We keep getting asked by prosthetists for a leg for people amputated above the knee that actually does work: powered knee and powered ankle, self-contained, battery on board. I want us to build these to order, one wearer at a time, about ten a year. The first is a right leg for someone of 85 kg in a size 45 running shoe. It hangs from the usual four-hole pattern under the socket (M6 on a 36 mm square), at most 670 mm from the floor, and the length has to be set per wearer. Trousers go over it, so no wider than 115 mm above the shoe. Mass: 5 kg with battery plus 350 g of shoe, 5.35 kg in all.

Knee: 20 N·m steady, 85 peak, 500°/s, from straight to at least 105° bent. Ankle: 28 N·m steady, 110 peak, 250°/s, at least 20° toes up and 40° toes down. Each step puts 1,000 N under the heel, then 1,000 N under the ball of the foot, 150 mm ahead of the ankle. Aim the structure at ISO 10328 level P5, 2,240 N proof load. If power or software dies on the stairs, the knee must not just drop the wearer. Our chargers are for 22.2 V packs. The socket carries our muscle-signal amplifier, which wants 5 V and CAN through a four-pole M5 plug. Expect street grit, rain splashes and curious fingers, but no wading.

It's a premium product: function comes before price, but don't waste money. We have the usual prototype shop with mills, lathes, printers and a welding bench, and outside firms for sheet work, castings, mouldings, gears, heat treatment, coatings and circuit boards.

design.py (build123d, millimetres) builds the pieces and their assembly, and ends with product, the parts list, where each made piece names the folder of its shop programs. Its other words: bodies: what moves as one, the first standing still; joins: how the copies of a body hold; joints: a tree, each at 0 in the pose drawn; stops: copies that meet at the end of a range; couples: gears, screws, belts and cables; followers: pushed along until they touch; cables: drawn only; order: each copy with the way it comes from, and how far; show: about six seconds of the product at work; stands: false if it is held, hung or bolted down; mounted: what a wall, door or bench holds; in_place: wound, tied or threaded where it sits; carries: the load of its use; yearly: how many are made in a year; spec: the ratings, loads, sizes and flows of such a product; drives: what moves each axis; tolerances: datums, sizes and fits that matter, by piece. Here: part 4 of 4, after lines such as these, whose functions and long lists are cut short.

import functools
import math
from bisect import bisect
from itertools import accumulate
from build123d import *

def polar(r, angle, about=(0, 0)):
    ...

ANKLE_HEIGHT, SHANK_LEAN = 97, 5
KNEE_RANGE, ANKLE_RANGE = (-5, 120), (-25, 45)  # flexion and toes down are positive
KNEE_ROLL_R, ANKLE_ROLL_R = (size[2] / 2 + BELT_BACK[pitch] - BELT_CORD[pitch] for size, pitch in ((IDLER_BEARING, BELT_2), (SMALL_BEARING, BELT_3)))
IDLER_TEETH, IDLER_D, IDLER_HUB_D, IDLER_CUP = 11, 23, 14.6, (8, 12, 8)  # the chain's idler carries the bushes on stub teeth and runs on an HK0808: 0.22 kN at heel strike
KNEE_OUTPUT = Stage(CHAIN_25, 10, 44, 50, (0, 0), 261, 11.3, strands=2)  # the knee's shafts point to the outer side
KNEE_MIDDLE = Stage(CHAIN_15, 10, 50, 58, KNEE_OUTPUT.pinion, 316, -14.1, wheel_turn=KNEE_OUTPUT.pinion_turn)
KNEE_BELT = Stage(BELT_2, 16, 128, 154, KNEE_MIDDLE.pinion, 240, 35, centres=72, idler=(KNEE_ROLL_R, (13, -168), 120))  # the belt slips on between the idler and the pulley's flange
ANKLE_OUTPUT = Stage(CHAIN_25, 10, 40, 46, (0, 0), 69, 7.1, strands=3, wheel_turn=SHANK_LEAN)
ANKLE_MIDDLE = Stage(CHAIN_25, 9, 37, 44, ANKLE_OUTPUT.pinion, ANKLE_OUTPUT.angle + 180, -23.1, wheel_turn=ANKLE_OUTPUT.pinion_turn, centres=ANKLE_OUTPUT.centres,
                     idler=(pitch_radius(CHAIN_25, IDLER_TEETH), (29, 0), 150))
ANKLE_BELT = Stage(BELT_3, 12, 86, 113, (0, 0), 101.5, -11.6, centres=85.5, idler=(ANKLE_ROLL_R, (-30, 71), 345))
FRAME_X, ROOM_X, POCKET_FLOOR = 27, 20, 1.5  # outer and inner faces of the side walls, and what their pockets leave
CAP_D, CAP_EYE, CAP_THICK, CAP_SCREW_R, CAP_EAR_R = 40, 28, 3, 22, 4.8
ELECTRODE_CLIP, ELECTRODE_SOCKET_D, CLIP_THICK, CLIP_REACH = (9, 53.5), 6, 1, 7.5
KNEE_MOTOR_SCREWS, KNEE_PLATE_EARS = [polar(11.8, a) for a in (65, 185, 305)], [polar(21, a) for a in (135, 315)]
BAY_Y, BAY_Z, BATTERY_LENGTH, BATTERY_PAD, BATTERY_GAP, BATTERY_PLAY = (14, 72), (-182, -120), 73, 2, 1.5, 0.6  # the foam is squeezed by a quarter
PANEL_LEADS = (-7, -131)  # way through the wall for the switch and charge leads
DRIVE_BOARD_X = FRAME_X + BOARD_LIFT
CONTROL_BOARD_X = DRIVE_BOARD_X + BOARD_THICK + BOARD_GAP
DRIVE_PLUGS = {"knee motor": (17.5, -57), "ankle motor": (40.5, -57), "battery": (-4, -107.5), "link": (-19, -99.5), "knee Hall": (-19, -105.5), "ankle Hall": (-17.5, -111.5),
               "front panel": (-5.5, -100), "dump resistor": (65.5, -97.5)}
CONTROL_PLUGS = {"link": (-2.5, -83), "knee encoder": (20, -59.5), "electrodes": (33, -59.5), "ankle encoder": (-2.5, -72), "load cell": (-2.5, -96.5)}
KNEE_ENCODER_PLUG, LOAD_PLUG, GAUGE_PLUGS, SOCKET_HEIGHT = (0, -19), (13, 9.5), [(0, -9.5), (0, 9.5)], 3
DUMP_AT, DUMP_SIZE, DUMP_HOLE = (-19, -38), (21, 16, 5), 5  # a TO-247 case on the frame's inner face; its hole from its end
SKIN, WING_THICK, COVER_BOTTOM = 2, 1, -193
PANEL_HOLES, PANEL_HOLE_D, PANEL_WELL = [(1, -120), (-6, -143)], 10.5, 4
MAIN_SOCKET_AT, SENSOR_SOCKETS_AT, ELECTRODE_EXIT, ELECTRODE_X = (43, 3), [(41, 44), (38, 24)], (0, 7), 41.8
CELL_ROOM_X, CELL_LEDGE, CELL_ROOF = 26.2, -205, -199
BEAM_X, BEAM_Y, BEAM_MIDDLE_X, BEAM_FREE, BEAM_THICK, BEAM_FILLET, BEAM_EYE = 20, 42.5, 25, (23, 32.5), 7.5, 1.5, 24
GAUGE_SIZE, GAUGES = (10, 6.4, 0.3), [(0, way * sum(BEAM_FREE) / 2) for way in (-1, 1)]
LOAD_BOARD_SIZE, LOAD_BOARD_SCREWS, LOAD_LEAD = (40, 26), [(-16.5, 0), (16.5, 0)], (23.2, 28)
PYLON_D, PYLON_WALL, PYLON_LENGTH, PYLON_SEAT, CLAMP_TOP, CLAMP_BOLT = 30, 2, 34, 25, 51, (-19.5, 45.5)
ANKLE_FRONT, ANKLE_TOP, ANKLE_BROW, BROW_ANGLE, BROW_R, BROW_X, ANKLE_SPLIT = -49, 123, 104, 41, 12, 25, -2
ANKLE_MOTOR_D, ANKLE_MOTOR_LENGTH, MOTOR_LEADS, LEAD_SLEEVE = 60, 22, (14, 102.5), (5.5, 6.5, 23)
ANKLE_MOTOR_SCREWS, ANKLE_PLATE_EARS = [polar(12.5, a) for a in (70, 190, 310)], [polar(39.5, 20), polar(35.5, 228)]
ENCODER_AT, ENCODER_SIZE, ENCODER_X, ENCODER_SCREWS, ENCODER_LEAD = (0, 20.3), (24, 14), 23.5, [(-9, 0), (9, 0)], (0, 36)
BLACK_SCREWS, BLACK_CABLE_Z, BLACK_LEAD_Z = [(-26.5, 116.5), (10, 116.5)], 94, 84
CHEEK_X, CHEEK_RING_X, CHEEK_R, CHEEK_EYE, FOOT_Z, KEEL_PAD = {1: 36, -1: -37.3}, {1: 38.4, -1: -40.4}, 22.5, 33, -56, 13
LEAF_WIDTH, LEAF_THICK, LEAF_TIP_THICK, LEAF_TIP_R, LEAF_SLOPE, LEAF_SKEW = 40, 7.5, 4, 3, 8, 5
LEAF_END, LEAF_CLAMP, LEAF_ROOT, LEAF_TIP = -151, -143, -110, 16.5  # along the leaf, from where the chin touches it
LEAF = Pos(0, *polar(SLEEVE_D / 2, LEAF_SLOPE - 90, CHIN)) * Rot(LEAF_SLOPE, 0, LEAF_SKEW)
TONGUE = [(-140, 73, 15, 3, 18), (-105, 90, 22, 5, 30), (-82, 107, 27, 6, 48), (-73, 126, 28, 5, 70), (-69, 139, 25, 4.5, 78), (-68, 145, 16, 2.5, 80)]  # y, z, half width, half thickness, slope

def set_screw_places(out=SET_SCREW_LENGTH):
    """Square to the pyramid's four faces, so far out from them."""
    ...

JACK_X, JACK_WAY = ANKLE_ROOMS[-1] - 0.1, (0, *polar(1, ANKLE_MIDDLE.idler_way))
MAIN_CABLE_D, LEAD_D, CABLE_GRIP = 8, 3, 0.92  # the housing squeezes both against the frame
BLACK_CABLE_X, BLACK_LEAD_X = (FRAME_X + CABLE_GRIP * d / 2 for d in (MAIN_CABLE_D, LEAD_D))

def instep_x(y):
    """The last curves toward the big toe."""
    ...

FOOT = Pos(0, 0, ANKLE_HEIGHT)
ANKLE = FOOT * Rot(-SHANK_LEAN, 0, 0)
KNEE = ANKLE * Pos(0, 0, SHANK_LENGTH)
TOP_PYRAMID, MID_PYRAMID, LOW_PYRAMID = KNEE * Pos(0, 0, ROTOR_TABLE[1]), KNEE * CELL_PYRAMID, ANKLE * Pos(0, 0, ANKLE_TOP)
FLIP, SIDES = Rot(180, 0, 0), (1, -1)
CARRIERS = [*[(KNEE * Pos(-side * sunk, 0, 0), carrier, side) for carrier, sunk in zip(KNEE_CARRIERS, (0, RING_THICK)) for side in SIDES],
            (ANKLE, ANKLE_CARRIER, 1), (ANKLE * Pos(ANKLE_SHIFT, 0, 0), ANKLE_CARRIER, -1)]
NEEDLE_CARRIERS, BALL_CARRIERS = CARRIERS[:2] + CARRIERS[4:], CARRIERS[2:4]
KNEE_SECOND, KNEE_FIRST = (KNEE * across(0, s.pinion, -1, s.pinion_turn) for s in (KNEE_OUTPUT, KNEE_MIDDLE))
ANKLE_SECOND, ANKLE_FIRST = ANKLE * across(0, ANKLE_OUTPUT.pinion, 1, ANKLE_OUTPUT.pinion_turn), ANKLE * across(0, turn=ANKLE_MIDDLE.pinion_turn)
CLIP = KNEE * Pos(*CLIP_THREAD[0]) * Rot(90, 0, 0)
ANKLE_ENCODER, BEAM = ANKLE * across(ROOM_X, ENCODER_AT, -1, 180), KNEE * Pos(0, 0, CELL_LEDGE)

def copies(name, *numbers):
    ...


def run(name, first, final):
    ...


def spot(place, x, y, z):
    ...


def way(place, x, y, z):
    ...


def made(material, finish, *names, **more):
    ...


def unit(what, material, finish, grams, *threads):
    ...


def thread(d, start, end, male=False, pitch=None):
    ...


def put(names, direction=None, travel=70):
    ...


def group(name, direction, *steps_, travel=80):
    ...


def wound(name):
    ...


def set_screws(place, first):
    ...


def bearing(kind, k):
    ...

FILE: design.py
def carrier_steps(k):
    """k counts all six carriers."""
    (out, back), carrier = (INNER, OUTER)[::1 if k % 2 else -1], CARRIERS[k - 1]
    if carrier in BALL_CARRIERS:
        n = BALL_CARRIERS.index(carrier) + 1
        parts = [put(f"Eccentric carrier-{n}"), *[put("Wave washer-1", back, 20)] * (n == 2), put(bearing("Shaft", n), back, 20)]
    else:
        n = NEEDLE_CARRIERS.index(carrier) + 1
        parts = [put(f"Needle carrier-{n}"), put(f"Thrust washer-{n}", back, 20), put(f"Needle bearing-{n}", back, 20)]
    return [*group(f"carrier {k}", out, *parts), put(f"Lock ring-{k}", out), put(copies("Carrier screw", 2 * k - 1, 2 * k), out)]


def hinge(name, on, moves, module, at=(0, 0), **more):
    return {"name": name, "type": "hinge", "on": on, "moves": moves, "at": spot(module, 0, *at), "axis": [1, 0, 0], **more}


def cable(d, *runs, finish="black rubber"):
    return {"d": d, "finish": finish, "through": [[body, spot(place, *p[:3]), *([way(place, *p[3:])] if p[3:] else [])] for body, place, *points in runs for p in points]}


def drive_plug(name, *heading, aside=0):
    return (DRIVE_BOARD_X + SOCKET_HEIGHT + 2 * ("motor" in name or name == "battery"), DRIVE_PLUGS[name][0] + aside, DRIVE_PLUGS[name][1], *heading)


def control_plug(name, *heading):
    return (CONTROL_BOARD_X + SOCKET_HEIGHT, *CONTROL_PLUGS[name], *heading)


INNER, OUTER, BELOW = [1, 0, 0], [-1, 0, 0], [0, 0, -1]
UP, DOWN, FRONT, BACK = (way(KNEE, *v) for v in ((0, 0, 1), (0, 0, -1), (0, -1, 0), (0, 1, 0)))
JACK_BACK = way(ANKLE, *(-v for v in JACK_WAY))
ALLOY, STEEL, SHOE_NAME = "aluminium 7075-T6", "alloy steel 42CrMo4", "running shoe, right, size 45"
KNEE_MOTOR_NAME = "brushless motor, four poles, 30 x 64, 24 V 200 W, with Hall sensors and a 10k winding thermistor"
ANKLE_MOTOR_NAME = "flat brushless motor 60 x 22, 24 V 100 W, with Hall sensors and a 10k winding thermistor"
MAIN_BEARING_NAME = "sealed ball bearing 6904, 20 x 37 x 9, 3.7 kN static"
RECEIVER_THREADS = [thread(8, spot(at, 0, 0, -0.5), spot(at, 0, 0, -7)) for at in set_screw_places()]
EYELETS = [(-136, 18, 75.5), (-123, 19.5, 80), (-110, 21, 85), (-98, 22.5, 91), (-86, 25, 98), (-75, 28, 103)]  # y, half width, z
LACES = [[p for k, ((y, w, z), (y2, _, z2)) in enumerate(zip(EYELETS, EYELETS[1:])) for p in ((s * w * (-1) ** k, y, z), (0, (y + y2) / 2 - 3, (z + z2) / 2 + 6 + k + 1.5 * s))]
         + [(-s * EYELETS[-1][1], EYELETS[-1][0], EYELETS[-1][2]), (0, -88, 117), (s * 24, -92, 116), (s * 43, -98, 101), (s * 36, -108, 95), (s * 16, -99, 108), (0, -90, 116), (-s * 12, -110, 101), (-s * 30, -128, 84)] for s in SIDES]

product = {
    "name": "Powered knee and ankle prosthesis",
    "yearly": 10,
    "pieces": {
        **made(ALLOY, "grey anodised aluminium", "Knee frame inner", "Knee frame outer"),
        **made(ALLOY, "aluminium", "Knee rotor", "Bearing cap", "Large pulley", "Ankle pulley", "Knee motor plate", "Ankle motor plate", "Load cell body", "Load cell beam",
               "Ankle frame inner", "Ankle frame outer", "Foot bracket inner", "Foot bracket outer", "Foot plate", "Backing plate"),
        **made(STEEL, "blackened steel", "Knee pivot", "Idler roller", "Knee first shaft", "Ankle first shaft", "Knee middle sprocket", "Ankle middle sprocket"),
        **made("case-hardening steel 16MnCr5", "blackened steel", "Knee second shaft", "Ankle second shaft", "Idler stud"),
        **made(ALLOY, "dark grey anodised aluminium", "Knee output sprocket", "Ankle output sprocket"),
        **made(ALLOY, "aluminium", "Eccentric carrier", "Needle carrier", "Lock ring", "Belt eccentric"),
        **made("aluminium 6061-T6", "aluminium", "Pylon", "Magnet holder"),
        **made("aluminium 5052-H32", "aluminium", "Silver cover"),
        **made("stainless spring steel 301", "stainless steel", "Chain guard inner", "Chain guard outer"),
        **made("acetal (POM)", "white plastic", "Contact sleeve"),
        **made("PET", "clear", "Belt partition"),
        **made("PA12", "#7c8280 plastic", "Front panel"),
        **made("PA12", "#d4d5cc plastic", "Inner cover", "Outer cover", "Wing plate", "Socket plate"),
        **made("PA12", "black plastic", "Black housing", "Chain cover", "Belt tray"),
        **made("TPU", "black rubber", "Knee stop pad", "Ankle stop pad", "Leaf saddle"),  # 55 Shore D; at the rated torques the pads bear 1.3 MPa at the knee and 7 at the ankle
        **made("TPU", "black rubber", "Extension pad"),  # 90 Shore A; the land beside it lets it be squeezed by 6 % only
        **made("foam", "dark grey plastic", "Battery pad"),
        **made("silicone", "#8fa6c4 plastic", "Thermal pad"),
        **made("FR4", "green plastic", "Drive board", "Control board", "Knee encoder board", "Ankle encoder board", "Load board"),
        "Spring leaf": unit("carbon-epoxy leaf spring 40 x 170, laminated with a fifth of cross plies (100 GPa), tapered from 7.5 to 4", "carbon fibre", "black plastic", 66),
        "Foot shell": unit("cosmetic foot shell, right, size 29, polyurethane, with toe pocket and heel lock", "TPU", "#b9a898 plastic", 160),
        "Socket adapter": unit("four-hole pyramid receiver, titanium", "titanium grade 2", "stainless steel", 60, *RECEIVER_THREADS),
        "Pyramid": unit("four-hole pyramid adapter, titanium", "titanium grade 2", "stainless steel", 65),
        "Tube adapter": unit("press-in tube adapter 30 mm with pyramid receiver, long spigot, titanium", "titanium grade 2", "steel", 58, *RECEIVER_THREADS),
        "Tube clamp": unit("tube clamp adapter 30 mm with pyramid receiver, titanium", "titanium grade 2", "steel", 68, *RECEIVER_THREADS, thread(5, (-0.75, *CLAMP_BOLT), (-9, *CLAMP_BOLT))),
        "Knee motor stator": unit(KNEE_MOTOR_NAME, "steel", "black paint", 240, *[thread(3, (*at, 0), (*at, 6)) for at in KNEE_MOTOR_SCREWS]),
        "Knee motor rotor": unit(KNEE_MOTOR_NAME, "steel", "steel", 60),
        "Ankle motor stator": unit(ANKLE_MOTOR_NAME, "steel", "copper", 140, *[thread(3, (*at, 0), (*at, 6)) for at in ANKLE_MOTOR_SCREWS]),
        "Ankle motor rotor": unit(ANKLE_MOTOR_NAME, "steel", "black paint", 85),
        "Knee motor pulley": unit("timing pulley 2MGT, 16 teeth, 5 mm bore", "steel", "steel", 6),
        "Ankle motor pulley": unit("timing pulley HTD 3M, 12 teeth, 5 mm bore", "steel", "steel", 6),
        "Knee belt": unit("timing belt 308-2MGT-12, high-power grade with glass cord, 130 N working pull", "rubber", "black rubber", 5),
        "Ankle belt": unit("timing belt HTD 339-3M-10, high-power grade with glass cord, 190 N working pull", "rubber", "black rubber", 8),
        "Knee output chain": unit("roller chain 25H-2, 50 links, riveted endless, oiled", "steel", "steel", 102),
        "Ankle output chain": unit("roller chain 25H-3, 46 links, riveted endless, oiled", "steel", "steel", 140),
        "Knee middle chain": unit("roller chain 15H (03CH, 4.7625 x 2.38), 58 links, riveted endless, oiled", "steel", "steel", 28),
        "Ankle middle chain": unit("roller chain 25H, 44 links, riveted endless, oiled", "steel", "steel", 45),
        "Battery": unit("lithium-ion battery pack of six 21700 power cells, 6S 22.2 V 5 Ah, 50 A steady and 90 A peak, with protection, balancer and thermistor", "plastic", "#27406e plastic", 470),
        "Dump resistor": unit("thick-film power resistor TO-247, 4.7 ohm 150 W", "plastic", "black plastic", 4),
        "Strain gauge": unit("foil strain gauge for double bending, full bridge 1 kohm, sealed, with lead", "plastic", "#b9772e plastic", 0.1),
        "Needle bearing": unit("drawn-cup needle bearing HK1010, 10 x 14 x 10, 5.1 kN static", "steel", "steel", 4.1),
        "Idler needle bearing": unit("drawn-cup needle bearing HK0808, 8 x 12 x 8, 2.6 kN static", "steel", "steel", 2.7),
        "Wave washer": unit("wave spring washer for a 22 mm bearing seat, 2 high when free, 25 N at 1", "spring steel", "steel", 0.3),
        "Motor putty": unit("two-part silicone gap filler that cures in place, 3.5 W/mK", "silicone", "#8fa6c4 plastic", 1.6),
        "Cross pin": unit("hardened dowel pin ISO 8734 4x30, its ends dressed flush with the tube", "steel", "steel", 2.9),
        "Main bearing inner": unit(MAIN_BEARING_NAME, "steel", "steel", 13),
        "Main bearing outer": unit(MAIN_BEARING_NAME, "steel", "steel", 24),
        "Sprocket dowel": unit("hardened dowel pin ISO 8734 8x20", "steel", "steel", 7.8),
        "Battery sleeve": unit("heat-shrink sleeve, 120 flat, 0.5 wall", "PVC", "#27406e plastic", 6),
        "Grommet": unit("split rubber cable bush 3 x 6.5", "rubber", "black rubber", 0.2),
        "Lead sleeve": unit("rubber cable sleeve 5.5 x 0.5 x 23", "rubber", "black rubber", 0.4),
        "Angle magnet": unit("neodymium disc magnet 6 x 3, magnetised across", "steel", "steel", 0.6),
        "Ring magnet": unit("sintered neodymium ring magnet 25 x 14 x 5, N42, magnetised across", "steel", "steel", 12.6),
        "Key": unit("parallel key DIN 6885 A 3x3x8", "steel", "steel", 0.5),
        "Short spacer": unit("nylon spacer 3.2 x 6 x 3", "PA6", "white plastic", 0.1),
        "Long spacer": unit("nylon spacer 3.2 x 6 x 15", "PA6", "white plastic", 0.3),
        "Switch": unit("latching push-button switch M8, 30 V 3 A", "plastic", "black plastic", 4, thread(8, (0, 0, 0), (0, 0, -8), True, 1)),
        "Charge socket": {"bought": "JACK 5.5x2.1", "finish": "black plastic"},
        "Sight plug": {"bought": "ISO7380 M8x6", "finish": "stainless steel"},
        "Main connector": unit("M16 hybrid panel connector with plug, 3 x 25 A and 6 signals", "brass", "black plastic", 24, thread(16, (0, 0, 0), (0, 0, -9), True, 1)),
        "Connector nut": unit("lock nut M16x1 for panel connectors", "brass", "stainless steel", 3, thread(16, (0, 0, 0), (0, 0, 3), False, 1)),
        "Sensor socket": unit("M8 panel connector with plug, 6 pins", "brass", "stainless steel", 4, thread(8, (0, 0, 0), (0, 0, -6.5), True, 1)),
        "Sensor plug": unit("M8 panel connector with plug, 6 pins", "plastic", "black plastic", 2),
        "Electrode plug": unit("M5 cable socket, 4 pins, moulded on its lead; the amplifier's lead plugs into it", "brass", "black plastic", 2),
        "Cable clip": unit("nylon P-clip for 6 mm", "PA6", "black plastic", 0.3),
        # the ball bearings are sealed; the most loaded 6900 bears 0.8 kN at the peak, a needle cup 1.9 kN, the ankle's 6904 2.2 kN and the knee's 2.9
        **{f"{kind} bearing {part}": {"bought": f"BEARING {size}"} for kind, size in (("Pivot", 6804), ("Side", 6805), ("Shaft", 6900), ("Small", 688), ("Idler", 695)) for part in ("inner", "outer")},
        **{name: {"bought": what} for name, what in {
            "Pyramid screw": "ISO10642 M6x12", "Set screw": "ISO4026 M8x12", "Rotor screw": "ISO4762 M5x16", "Drive dowel": "ISO2338 5x16", "Frame dowel": "ISO2338 4x12", "Frame screw": "ISO4762 M4x25",
            "Cap screw": "ISO7380 M3x10", "Carrier screw": "ISO7380 M3x8", "Motor screw": "ISO10642 M3x8", "Tension screw": "ISO7380 M3x8", "Board screw": "ISO7380 M3x25", "Panel screw": "ISO7380 M3x6",
            "Panel nut": "ISO4035 M8x1", "Cover screw": "ISO7380 M3x6", "Cell screw": "ISO4762 M5x16", "Load board screw": "ISO4762 M2x5", "Clip screw": "ISO7380 M3x6", "Thrust washer": "NYLON M5",
            "Clamp bolt": "ISO4762 M5x16", "Encoder screw": "ISO4762 M2x4", "Chin pin": "ISO2338 8x55", "Silver cover screw": "ISO7380 M3x5", "Housing screw": "ISO7380 M3x6",
            "Sprocket screw": "ISO4762 M5x20", "Foot screw": "ISO10642 M6x20", "Leaf screw": "ISO10642 M5x16", "Idler screw": "ISO7380 M4x8", "Jack screw": "ISO4026 M3x12", "Oil plug": "ISO4026 M4x4",
            "Eccentric nut": "ISO4035 M5"}.items()},
    },

    "bodies": {
        "thigh": ["Socket adapter-1", "Pyramid-1", *run("Pyramid screw", 1, 4), *run("Set screw", 1, 4), "Knee rotor-1", "Knee pivot-1", "Magnet holder-1", "Angle magnet-1", "Knee output sprocket-1",
                  *run("Rotor screw", 1, 4), *copies("Drive dowel", 1, 2), "Electrode plug-1", "Cable clip-1", "Clip screw-1", "Pivot bearing inner-1", "Main bearing inner-2"],
        "shank": [*[f"{name}-1" for name in (
            "Knee frame inner", "Knee frame outer", "Knee output chain", "Knee middle chain", "Knee belt", "Knee motor stator", "Knee motor plate", "Battery", "Thermal pad", "Drive board", "Control board",
            "Knee encoder board", "Front panel", "Switch", "Charge socket", "Inner cover", "Outer cover", "Main connector", "Connector nut", "Load cell body", "Load board", "Load cell beam", "Socket plate",
            "Dump resistor", "Tube adapter", "Pylon", "Tube clamp", "Clamp bolt", "Ankle frame inner", "Ankle frame outer", "Ankle output chain", "Ankle middle chain", "Ankle belt", "Ankle motor stator",
            "Ankle motor plate", "Ankle encoder board", "Chin pin", "Contact sleeve", "Silver cover", "Black housing", "Wing plate", "Chain guard inner", "Chain guard outer", "Battery sleeve", "Lead sleeve",
            "Idler stud", "Idler screw", "Jack screw", "Sight plug", "Main bearing inner", "Side bearing inner", "Small bearing outer", "Pivot bearing outer", "Knee stop pad", "Extension pad", "Cross pin",
            "Belt eccentric", "Eccentric nut", "Belt tray", "Belt partition", "Chain cover")],
            *[copy for name, first, final in (
                ("Pyramid", 2, 3), ("Pyramid screw", 5, 12), ("Set screw", 5, 12), ("Strain gauge", 1, 2), ("Frame dowel", 1, 4), ("Frame screw", 1, 7), ("Main bearing outer", 2, 2),
                ("Lock ring", 1, 6), ("Wave washer", 1, 2), ("Motor putty", 1, 2), ("Oil plug", 1, 2), ("Small bearing inner", 2, 3), ("Idler bearing inner", 1, 3),
                ("Bearing cap", 1, 2), ("Cap screw", 1, 7), ("Eccentric carrier", 1, 2), ("Needle carrier", 1, 4), ("Needle bearing", 1, 4), ("Thrust washer", 1, 4), ("Carrier screw", 1, 12),
                ("Shaft bearing outer", 1, 3), ("Motor screw", 1, 6), ("Tension screw", 1, 4), ("Ankle stop pad", 2, 2), ("Battery pad", 1, 2), ("Short spacer", 1, 4),
                ("Long spacer", 1, 4), ("Board screw", 1, 4), ("Panel screw", 1, 6), ("Panel nut", 1, 4), ("Grommet", 1, 2), ("Cover screw", 1, 10), ("Sensor socket", 1, 2), ("Sensor plug", 1, 2),
                ("Cell screw", 1, 8), ("Load board screw", 1, 2), ("Encoder screw", 1, 2), ("Silver cover screw", 1, 4), ("Housing screw", 1, 2)) for copy in run(name, first, final)]],
        "foot": [*[f"{name}-1" for name in ("Foot bracket inner", "Foot bracket outer", "Ankle output sprocket", "Ring magnet", "Foot plate", "Backing plate", "Foot shell", "Main bearing outer",
                                            "Side bearing outer", "Ankle stop pad", "Leaf saddle", "Shoe outsole", "Shoe midsole", "Shoe upper", "Shoe cage", "Shoe toe cap")],
                 *run("Sprocket screw", 1, 2), *run("Sprocket dowel", 1, 2), *run("Foot screw", 1, 5), *run("Leaf screw", 1, 2)],
        "spring": ["Spring leaf-1"],
        "tongue": ["Shoe tongue-1"],
        "knee second shaft": ["Knee second shaft-1", "Knee middle sprocket-1"],
        "knee first shaft": ["Knee first shaft-1", "Large pulley-1", "Key-1", *copies("Shaft bearing inner", 1, 2)],
        "knee motor": ["Knee motor rotor-1", "Knee motor pulley-1"],
        "ankle second shaft": ["Ankle second shaft-1", "Ankle middle sprocket-1"],
        "ankle first shaft": ["Ankle first shaft-1", "Ankle pulley-1", "Key-2", "Small bearing inner-1", "Shaft bearing inner-3"],
        "ankle motor": ["Ankle motor rotor-1", "Ankle motor pulley-1"],
        "knee belt idler": run("Idler bearing outer", 1, 3),
        "ankle belt idler": run("Small bearing outer", 2, 3),
        "chain idler": ["Idler roller-1", "Idler needle bearing-1"],
    },
    "joins": [
        *[[a, b, "press"] for a, b in (
            ("Knee pivot-1", "Knee rotor-1"), ("Chin pin-1", "Ankle frame inner-1"), ("Tube adapter-1", "Pylon-1"), ("Cross pin-1", "Tube adapter-1"), ("Idler needle bearing-1", "Idler roller-1"),
            *zip(bearing("Main", 2), ["Knee pivot-1", "Knee frame inner-1"]), *zip(bearing("Pivot", 1), ["Knee pivot-1", "Knee frame outer-1"]),
            *zip(bearing("Main", 1), ["Ankle frame inner-1", "Foot bracket inner-1"]), *zip(bearing("Side", 1), ["Ankle frame outer-1", "Foot bracket outer-1"]),
            *zip(run("Shaft bearing inner", 1, 2), ["Knee first shaft-1"] * 2), *zip(run("Needle bearing", 1, 4), run("Needle carrier", 1, 4)),
            *zip(bearing("Small", 1), ["Ankle first shaft-1", "Ankle frame inner-1"]), ("Shaft bearing inner-3", "Ankle first shaft-1"),
            *zip(run("Frame dowel", 1, 4), ["Knee frame inner-1"] * 2 + ["Ankle frame inner-1"] * 2), *zip(run("Drive dowel", 1, 2), ["Knee rotor-1"] * 2),
            *zip(run("Sprocket dowel", 1, 2) * 2, ["Foot bracket inner-1"] * 2 + ["Ankle output sprocket-1"] * 2))],
        # Round metal seats take retaining compound, and every screw in metal takes threadlocker. The battery's sleeve is shrunk on
        *[[a, b, "glue"] for a, b in (
            ("Shaft bearing outer-1", "Eccentric carrier-1"), *[(f"{joint} middle sprocket-1", f"{joint} second shaft-1") for joint in ("Knee", "Ankle")],
            ("Magnet holder-1", "Knee pivot-1"), ("Angle magnet-1", "Magnet holder-1"), *zip(run("Strain gauge", 1, 2), ["Load cell beam-1"] * 2), ("Ring magnet-1", "Ankle output sprocket-1"),
            *zip(run("Idler bearing inner", 1, 3), ["Knee motor plate-1"] * 3), *zip(run("Small bearing inner", 2, 3), ["Belt eccentric-1"] * 2), ("Leaf saddle-1", "Foot plate-1"), ("Chain cover-1", "Ankle frame inner-1"),
            *[(f"{joint} motor pulley-1", f"{joint} motor rotor-1") for joint in ("Knee", "Ankle")], ("Large pulley-1", "Knee first shaft-1"), ("Ankle pulley-1", "Ankle first shaft-1"),
            ("Extension pad-1", "Knee frame inner-1"), ("Knee stop pad-1", "Knee frame outer-1"), *zip(run("Ankle stop pad", 1, 2), ("Foot bracket inner-1", "Ankle frame inner-1")),
            ("Battery pad-1", "Battery-1"), ("Battery pad-2", "Battery-1"), ("Thermal pad-1", "Knee frame inner-1"),
            *zip(run("Motor putty", 1, 2) * 2, ["Knee frame inner-1", "Knee frame outer-1"] + ["Knee motor stator-1"] * 2),
            ("Battery sleeve-1", "Battery-1"), ("Grommet-1", "Ankle frame inner-1"), ("Grommet-2", "Inner cover-1"), ("Lead sleeve-1", "Ankle frame inner-1"),
            ("Wing plate-1", "Knee frame inner-1"), *[(f"Chain guard {side}-1", f"Knee frame {side}-1") for side in ("inner", "outer")])],
        ["Tube clamp-1", "Pylon-1", "clamp"], ["Cable clip-1", "Electrode plug-1", "clamp"],
    ],
    "joints": [
        hinge("knee", "thigh", "shank", KNEE, range=list(KNEE_RANGE)),
        hinge("ankle", "shank", "foot", ANKLE, range=[a - SHANK_LEAN for a in ANKLE_RANGE]),
        *[hinge(name, "shank", name, module, stage.pinion) for name, module, stage in (
            ("knee second shaft", KNEE, KNEE_OUTPUT), ("knee first shaft", KNEE, KNEE_MIDDLE), ("knee motor", KNEE, KNEE_BELT),
            ("ankle second shaft", ANKLE, ANKLE_OUTPUT), ("ankle first shaft", ANKLE, ANKLE_MIDDLE), ("ankle motor", ANKLE, ANKLE_BELT))],
        *[hinge(name, "shank", name, module, stage.idler) for name, module, stage in (("knee belt idler", KNEE, KNEE_BELT), ("ankle belt idler", ANKLE, ANKLE_BELT), ("chain idler", ANKLE, ANKLE_MIDDLE))],
        # the leaf bends along its whole free length
        hinge("ankle spring", "foot", "spring", FOOT * LEAF, (LEAF_ROOT, -LEAF_THICK), range=[-9, 0], flexes="Spring leaf-1"),
        hinge("tongue", "foot", "tongue", Location(), TONGUE[0][:2], range=[0, 20], flexes="Shoe tongue-1"),
    ],
    "stops": [*[{"joint": "knee", "at": at, "between": ["Knee rotor-1", pad]} for at, pad in zip(KNEE_RANGE, ("Extension pad-1", "Knee stop pad-1"))],
              *[{"joint": "ankle", "at": at - SHANK_LEAN, "between": [meets, f"Ankle stop pad-{k + 1}"]} for k, (at, meets) in enumerate(zip(ANKLE_RANGE, ("Ankle frame inner-1", "Foot bracket inner-1")))]],
    "couples": [{"follows": follows, "drive": drive, "ratio": ratio, "between": [small, large], "belt": loop, "crossed": "idler" in follows} for follows, drive, ratio, small, large, loop in (
        ("knee second shaft", "knee", -KNEE_OUTPUT.ratio, "Knee second shaft-1", "Knee output sprocket-1", "Knee output chain-1"),
        ("knee first shaft", "knee second shaft", KNEE_MIDDLE.ratio, "Knee first shaft-1", "Knee middle sprocket-1", "Knee middle chain-1"),
        ("knee motor", "knee first shaft", KNEE_BELT.ratio, "Knee motor pulley-1", "Large pulley-1", "Knee belt-1"),
        ("ankle second shaft", "ankle", ANKLE_OUTPUT.ratio, "Ankle second shaft-1", "Ankle output sprocket-1", "Ankle output chain-1"),
        ("ankle first shaft", "ankle second shaft", ANKLE_MIDDLE.ratio, "Ankle first shaft-1", "Ankle middle sprocket-1", "Ankle middle chain-1"),
        ("ankle motor", "ankle first shaft", ANKLE_BELT.ratio, "Ankle motor pulley-1", "Ankle pulley-1", "Ankle belt-1"),
        # the idlers run on the outside of their loops
        ("knee belt idler", "knee first shaft", -KNEE_BELT.R / KNEE_ROLL_R, "Idler bearing outer-2", "Large pulley-1", "Knee belt-1"),
        ("ankle belt idler", "ankle first shaft", -ANKLE_BELT.R / ANKLE_ROLL_R, "Small bearing outer-2", "Ankle pulley-1", "Ankle belt-1"),
        ("chain idler", "ankle second shaft", -ANKLE_MIDDLE.large / IDLER_TEETH, "Idler roller-1", "Ankle middle sprocket-1", "Ankle middle chain-1"))],
    # knee: 0.13 N m steady and 0.55 at the peak, times 176 and 0.88; ankle: 0.28 and 1.07, times 118 and 0.88
    "drives": [{"joint": "knee", "by": ["Knee motor stator-1", "Knee motor rotor-1"], "rated": 20, "peak": 85, "speed": 500, "brake": False},
               {"joint": "ankle", "by": ["Ankle motor stator-1", "Ankle motor rotor-1"], "rated": 28, "peak": 110, "speed": 250, "brake": False}],
    "followers": [{"joint": "ankle spring", "between": ["Spring leaf-1", "Contact sleeve-1"], "toward": 1}, {"joint": "tongue", "between": ["Shoe tongue-1", "Silver cover-1"], "toward": -1}],
    # Rails: the battery gives 22.2 V, 50 A steady and 90 A at the peak, through an XT60 plug and the 70 A fuse on the drive board to both bridges, which ask 65 A at most. Behind a 1 A fuse the switch
    # feeds that board's converters: 12 V 0.5 A for the gate drivers, 5 V 1 A for the motors' Hall sensors and the control board, and from it 3.3 V 0.6 A on each board for logic, encoders and load cell.
    # Knee motor: bridge A, 40 A peak, MR60 plug, 3 x 2.5 mm2 and a Hall lead. Ankle motor: bridge B, 25 A peak, MR60 plug, the main connector and the thick cable, 3 x 1.5 mm2. There is no fan.
    # The switch, the watchdog or a loss of supply takes the drive off both bridges, and three transistors then short the knee's windings from a stored charge: under 40 N m it yields at 40 degrees a second.
    # Braking energy that the battery refuses goes, above 26 V, through a chopper into the dump resistor. The charge socket reaches the battery through a 3 A fuse and a diode, so its pin is dead.
    # The motors' steady ratings are 9.5 and 6.5 A; stairs and a brisk walk ask more, for minutes. A thermistor in each winding reaches the drive board by the sixth core of the Hall lead:
    # from 90 C the current limit falls, to the steady rating at 110 C, and at 125 C the knee only damps. The battery's own thermistor stops it at 60 C.
    # Knee encoder and ankle encoder (SPI) and load cell (I2C): each by its own lead to the control board. Muscle amplifier on the socket: CAN and 5 V by the electrode lead.
    "cables": [
        cable(MAIN_CABLE_D, ("shank", KNEE, (*MAIN_SOCKET_AT, COVER_BOTTOM - 20, 0, 0.3, -1), (43, 24, -238), (40, 48, -262), (37, 52, -284)), ("shank", ANKLE, (34, 38, 112), (BLACK_CABLE_X, 19, BLACK_CABLE_Z, 0, -1, -0.25))),
        cable(LEAD_D, ("shank", KNEE, (*SENSOR_SOCKETS_AT[0], COVER_BOTTOM - 26, 0, 0, -1), (40, 62, -233), (38, 92, -241), (36, 108, -259), (35, 98, -279), (33, 72, -289)),
              ("shank", ANKLE, (32, 46, 108), (BLACK_CABLE_X, 30, 88), (BLACK_LEAD_X, 17, BLACK_LEAD_Z, 0, -1, 0), (29, ENCODER_LEAD[0], 68, 0, 0, -1), (32, ENCODER_LEAD[0], 44), (26, *ENCODER_LEAD, -1, 0, 0), (21.8, ENCODER_LEAD[0], 26))),
        cable(LEAD_D, ("shank", KNEE, (*SENSOR_SOCKETS_AT[1], COVER_BOTTOM - 26, 0, 0, -1), (32, 36, -246), (27, 51, -272), (22, 36, -285), (21, 10, -274), (22, 6, -254),
                  (LOAD_LEAD[0] - 1, 22, -234), (*LOAD_LEAD, -219, 0, 0, 1), (*LOAD_LEAD, -210, 0, 0, 1), (21.5, 20, -202), (*LOAD_PLUG, CELL_LEDGE + SOCKET_HEIGHT, -0.6, -1, 0))),
        *[cable(1, ("shank", BEAM, (*at, GAUGE_SIZE[2] - BEAM_FILLET, 0, 0, 1), (0, 0.75 * at[1], SOCKET_HEIGHT), (*plug, SOCKET_HEIGHT))) for at, plug in zip(GAUGES, GAUGE_PLUGS)],
        cable(LEAD_D, ("shank", KNEE, control_plug("electrodes", 0, 0, 1), (47, 29, -44), (44.5, 22, -28), (35, 9, -4), (ELECTRODE_X - 2, *ELECTRODE_EXIT, 1, 0, 0), (ELECTRODE_X + 2, *ELECTRODE_EXIT, 1, 0, 0), (52, -12, 20)),
              ("thigh", KNEE, (46, -28, 48)), ("thigh", CLIP, (12, CLIP_REACH, ELECTRODE_SOCKET_D / 2 + CLIP_THICK, -1, 0, 0))),
        *[cable(4, ("shank", KNEE, (35, BAY_Y[0] + BATTERY_PLAY, z, 0, -1, 0), (35, DRIVE_PLUGS["battery"][0] + aside, -128, 0, 0, 1), drive_plug("battery", 0, 0, 1, aside=aside)), finish=finish)
          for z, aside, finish in ((-141, 3.6, "black plastic"), (-146, -3.6, "red plastic"))],
        cable(6.5, ("shank", KNEE, (35.5, -8, -151.5, 0, -0.3, 1), (38, -14, -132), (42.5, -13, -108), (42, -15, -70), (39, -14, -38), (37, 3, -24), drive_plug("knee motor", 0, 0, -1))),
        cable(2, ("shank", KNEE, (30, -9, -152, 0, -0.3, 1), (31, -19, -130), (38, -20, -117), drive_plug("knee Hall", -1, 0, 0))),
        cable(5.5, ("shank", KNEE, (*MAIN_SOCKET_AT, COVER_BOTTOM + 9, 0, 0, 1), (43, 2, -150), (43.3, 0, -116), (43.3, 10, -88), (43.3, 14, -54), (42, 21, -31), (37, 35, -29), drive_plug("ankle motor", 0, 0, -1))),
        cable(2, ("shank", KNEE, (MAIN_SOCKET_AT[0], MAIN_SOCKET_AT[1] - 5, COVER_BOTTOM + 9, 0, 0, 1), (43, -6, -150), (43, -8, -128), (39, -17, -116), drive_plug("ankle Hall", -1, 0, 0))),
        cable(LEAD_SLEEVE[0], ("shank", ANKLE, (BLACK_CABLE_X, 19, BLACK_CABLE_Z), (33, 10, 98), (FRAME_X, *MOTOR_LEADS, -1, 0, 0), (ANKLE_SPLIT + 3, *MOTOR_LEADS))),
        cable(2, ("shank", KNEE, drive_plug("link", 1, 0, 0), (41, -20, -92), (47, -12, -84), control_plug("link", 0, 1, 0))),
        cable(3, ("shank", KNEE, (FRAME_X + DUMP_SIZE[2] / 2, DUMP_AT[0] + DUMP_HOLE - DUMP_SIZE[0], DUMP_AT[1], 0, -1, 0), (32, -40, -52), (36, -20, -78), (37.5, 20, -92), (42, 57, -97), drive_plug("dump resistor", -1, 0, 0))),
        cable(2, ("shank", KNEE, (FRAME_X + CAP_THICK + SOCKET_HEIGHT, *KNEE_ENCODER_PLUG, 0, 0, -1), (41, 10, -38), control_plug("knee encoder", 0, 0, -1))),
        *[cable(2, ("shank", KNEE, (*at, COVER_BOTTOM + 6.5), (at[0] + 4, at[1] - 7, -184), (x, 13, -184), (x, 2, -172), (x - 5, -10, -150), (x - 6, -14, -120), (x - 3, -14, CONTROL_PLUGS[name][1] - 7), control_plug(name, 0, 1, 0)))
          for name, at, x in zip(("ankle encoder", "load cell"), SENSOR_SOCKETS_AT, (48.5, 51))],
        *[cable(3, ("shank", KNEE, (x, -11, z, 0, 1, 0), (x + 8, -5, (z + PANEL_LEADS[1]) / 2), (22, PANEL_LEADS[0], PANEL_LEADS[1] + up), (33, 5, -124 + up), (41, 3, -106), drive_plug("front panel", -1, 0, 0, aside=up)))
          for (x, z), up in zip(PANEL_HOLES, (2.5, -2.5))],
        *[cable(3.5, ("foot", Location(), *[(x + instep_x(y), y, z) for x, y, z in lace]), finish="#b4e068 plastic") for lace in LACES],
    ],
    "order": [
        # The endless chains go in with their wheels, and the belts are slipped on slack
        # ankle module, built in its inner half
        put("Ankle frame inner-1"), put(bearing("Small", 1), OUTER), put("Chain cover-1", OUTER),
        put(["Ankle encoder board-1", "Frame dowel-3", "Frame dowel-4"], OUTER), put(run("Encoder screw", 1, 2), OUTER), put(["Ankle stop pad-2", "Chin pin-1", "Grommet-1", "Lead sleeve-1", "Sight plug-1", "Oil plug-1"], INNER),
        *group("inner bracket", INNER, put("Foot bracket inner-1"), put(bearing("Main", 1), OUTER, 30), put([*run("Sprocket dowel", 1, 2), "Ankle stop pad-1"], OUTER, 30)),
        *group("ankle sprocket", OUTER, put("Ankle output sprocket-1"), put("Ring magnet-1", INNER, 20)), put(run("Sprocket screw", 1, 2), INNER),
        *carrier_steps(5), put("Ankle second shaft-1", OUTER), wound("Ankle output chain-1"),
        *group("ankle motor", OUTER, put(["Ankle motor stator-1", "Ankle motor rotor-1"]), put("Ankle motor plate-1", OUTER, 30), put(run("Motor screw", 4, 6), OUTER, 30), put("Ankle motor pulley-1", OUTER, 30)),
        put(run("Tension screw", 3, 4), OUTER), put("Belt partition-1", OUTER),
        *group("belt idler", OUTER, put("Belt eccentric-1"), *[put(bearing("Small", k), INNER, 20) for k in (2, 3)]),
        *group("ankle first shaft", OUTER, put("Ankle first shaft-1"), put("Belt tray-1", INNER, 70), put("Key-2", way(ANKLE_FIRST, 1, 0, 0), 15), put("Ankle pulley-1", INNER, 50)), wound("Ankle belt-1"),
        put(["Ankle middle sprocket-1", "Contact sleeve-1"], OUTER), wound("Ankle middle chain-1"),
        # the idler's teeth enter the chain edgewise, in the open; a threaded rod in its stud leads it to the slot as the case closes
        *group("chain idler", JACK_BACK, put("Idler roller-1"), put("Idler needle bearing-1", INNER, 20), put("Idler stud-1", OUTER, 20)),
        *group("outer ankle half", OUTER, put("Ankle frame outer-1"), put("Wave washer-2", INNER, 50), put(bearing("Shaft", 3), INNER, 50), put("Oil plug-2", OUTER, 30)),
        put([*run("Frame screw", 5, 7), "Eccentric nut-1", "Idler screw-1"], OUTER), put("Jack screw-1", JACK_BACK, 20), *carrier_steps(6),
        *group("outer bracket", OUTER, put("Foot bracket outer-1"), put(bearing("Side", 1), INNER, 30)),
        *group("foot plate", BELOW, put("Foot plate-1"), *[put(names, way(LEAF, 0, 0, 1), 30) for names in ("Leaf saddle-1", "Spring leaf-1", "Backing plate-1", run("Leaf screw", 1, 2))]),
        put(run("Foot screw", 1, 5), BELOW),
        put("Silver cover-1", FRONT), put(copies("Silver cover screw", 1, 3), FRONT), put(copies("Silver cover screw", 2, 4), way(ANKLE, 0, *polar(1, BROW_ANGLE + 90))),
        put("Black housing-1", INNER), put(run("Housing screw", 1, 2), INNER), put("Pyramid-2", UP), put(run("Pyramid screw", 5, 8), UP),
        put("Tube clamp-1", UP), *set_screws(LOW_PYRAMID, 9),
        # knee module, with load cell and pylon
        *group("knee module", UP,
               put("Knee frame inner-1"), put(bearing("Main", 2), INNER), put([*run("Frame dowel", 1, 2), "Extension pad-1"], OUTER), *carrier_steps(1), *carrier_steps(3),
               *group("knee second shaft", OUTER, put("Knee second shaft-1"), put("Knee middle sprocket-1", INNER, 30)), put("Knee first shaft-1", OUTER), wound("Knee middle chain-1"),
               *group("rotor", OUTER, put("Knee rotor-1"), put("Knee pivot-1", OUTER), put("Magnet holder-1", INNER, 20), put("Angle magnet-1", INNER, 20), put(run("Drive dowel", 1, 2), OUTER, 40),
                      put("Knee output sprocket-1", OUTER, 40), put(run("Rotor screw", 1, 4), OUTER, 40)), wound("Knee output chain-1"),
               *group("outer knee half", OUTER, put("Knee frame outer-1"), put(bearing("Pivot", 1), OUTER, 20), put("Knee stop pad-1", INNER, 30)), put(run("Frame screw", 1, 4), OUTER), *carrier_steps(2), *carrier_steps(4),
               put("Bearing cap-2", OUTER), put(run("Cap screw", 4, 6), OUTER), put("Bearing cap-1", INNER), put("Knee encoder board-1", INNER), put(run("Cap screw", 1, 3), INNER),
               *group("knee motor", OUTER, put(["Knee motor stator-1", "Knee motor rotor-1"]), put("Knee motor plate-1", OUTER, 30), put(run("Motor screw", 1, 3), OUTER, 30), put("Knee motor pulley-1", OUTER, 30),
                      *[put(bearing("Idler", k), OUTER, 20) for k in (1, 2, 3)], travel=100),
               put(run("Tension screw", 1, 2), OUTER), put("Key-1", way(KNEE_FIRST, 1, 0, 0), 12), put("Large pulley-1", OUTER), wound("Knee belt-1"), {"put": run("Motor putty", 1, 2), "in_place": "poured"},
               put("Load cell body-1", DOWN), put(run("Cell screw", 1, 4), DOWN),
               *group("pylon", DOWN, put("Load cell beam-1"), put([*run("Strain gauge", 1, 2), "Load board-1"], UP, 20), put(run("Load board screw", 1, 2), UP, 20),
                      put("Pyramid-3", DOWN, 20), put(run("Pyramid screw", 9, 12), DOWN, 40), put("Tube adapter-1", DOWN, 40), *set_screws(MID_PYRAMID, 5), put("Pylon-1", DOWN, 40), put("Cross pin-1", INNER, 40)),
               put(run("Cell screw", 5, 8), DOWN),
               put(["Chain guard inner-1", "Dump resistor-1"], INNER), put("Cap screw-7", INNER), put("Chain guard outer-1", OUTER),
               *group("sockets", INNER, put("Socket plate-1"), put(["Main connector-1", *run("Sensor socket", 1, 2), *run("Sensor plug", 1, 2)], DOWN, 20), put(["Connector nut-1", *run("Panel nut", 3, 4)], UP, 20)),
               put(run("Cover screw", 9, 10), INNER),
               put(["Thermal pad-1", "Wing plate-1", *run("Short spacer", 1, 4)], INNER), put("Drive board-1", INNER), put(run("Long spacer", 1, 4), INNER), put("Control board-1", INNER), put(run("Board screw", 1, 4), INNER),
               *group("battery", INNER, put("Battery-1"), put("Battery sleeve-1", OUTER), put("Battery pad-1", OUTER, 10), put("Battery pad-2", INNER, 10), travel=100),
               *group("front panel", FRONT, put("Front panel-1"), put(["Switch-1", "Charge socket-1"], FRONT), put(run("Panel nut", 1, 2), BACK, 30)), put(run("Panel screw", 1, 6), FRONT),
               # all leads are plugged in the open; only the electrode lead is threaded through the cover as it goes on
               put("Inner cover-1", INNER), put("Grommet-2", INNER, 20), *group("electrode plug", FRONT, put("Cable clip-1"), put("Electrode plug-1", INNER, 30)), put("Clip screw-1", FRONT),
               put("Outer cover-1", OUTER), put(run("Cover screw", 1, 4), BACK), put("Cover screw-5", INNER), put("Cover screw-6", OUTER), put(run("Cover screw", 7, 8), DOWN, 20),
               put("Pyramid-1", UP), put(run("Pyramid screw", 1, 4), UP)),
        put("Clamp bolt-1", INNER), put("Socket adapter-1", UP), *set_screws(TOP_PYRAMID, 1),
        # the shell is stretched over the keel, toes first, and the shoe is pulled on and laced
        put("Foot shell-1", BELOW, 120),
        put([f"Shoe {part}-1" for part in ("outsole", "midsole", "upper", "cage", "toe cap", "tongue")], BELOW, 160),
    ],
    "show": [*[{"move": {"knee": k, "ankle": a}, "seconds": s} for _ in range(2) for k, a, s in ((28, -27, 0.5), (65, -12, 0.5), (24, -25, 0.5), (0, 0, 0.5))],
             *[{"move": {"knee": k, "ankle": a}, "seconds": s} for k, a, s in ((28, -28, 0.4), (105, 35, 1), (28, -28, 0.9), (0, 0, 0.5))]],
    # Both dowels of an output sprocket carry torque, so neither gets a slot: their through holes are reamed with the two pieces bolted together, and these stay a pair
    "tolerances": {"together": [["Knee rotor", "Knee output sprocket"], ["Foot bracket inner", "Ankle output sprocket"]]},
    "stands": False,
    "mounted": ["Socket adapter-1"],
    "carries": [{"on": ["Foot plate-1"], "newtons": 834, "way": [0, 0, 1]}],
    "spec": {"grams": 5350, "volts": 22.2, "mates": [["Socket adapter-1", "holes 36"]],  # 5 kg with the battery, and an estimated 350 g of shoe
             "loads": [{"on": "Foot plate-1", "newtons": 1000, "way": [0, 0, 1], "at": spot(FOOT, x, y, FOOT_Z - KEEL_PAD)} for x, y in ((0, 48), (10, -150))]},  # heel strike and push-off
}
product["pieces"].update({f"Shoe {part}": unit(SHOE_NAME, *rest) for part, *rest in (
    ("outsole", "rubber", "#8e9432 plastic", 95), ("midsole", "foam", "#d6d6d8 plastic", 130), ("upper", "fabric", "#9a9c9c plastic", 80),
    ("cage", "fabric", "#3b3e45 plastic", 25), ("toe cap", "rubber", "black rubber", 5), ("tongue", "foam", "#b4e068 plastic", 15))})
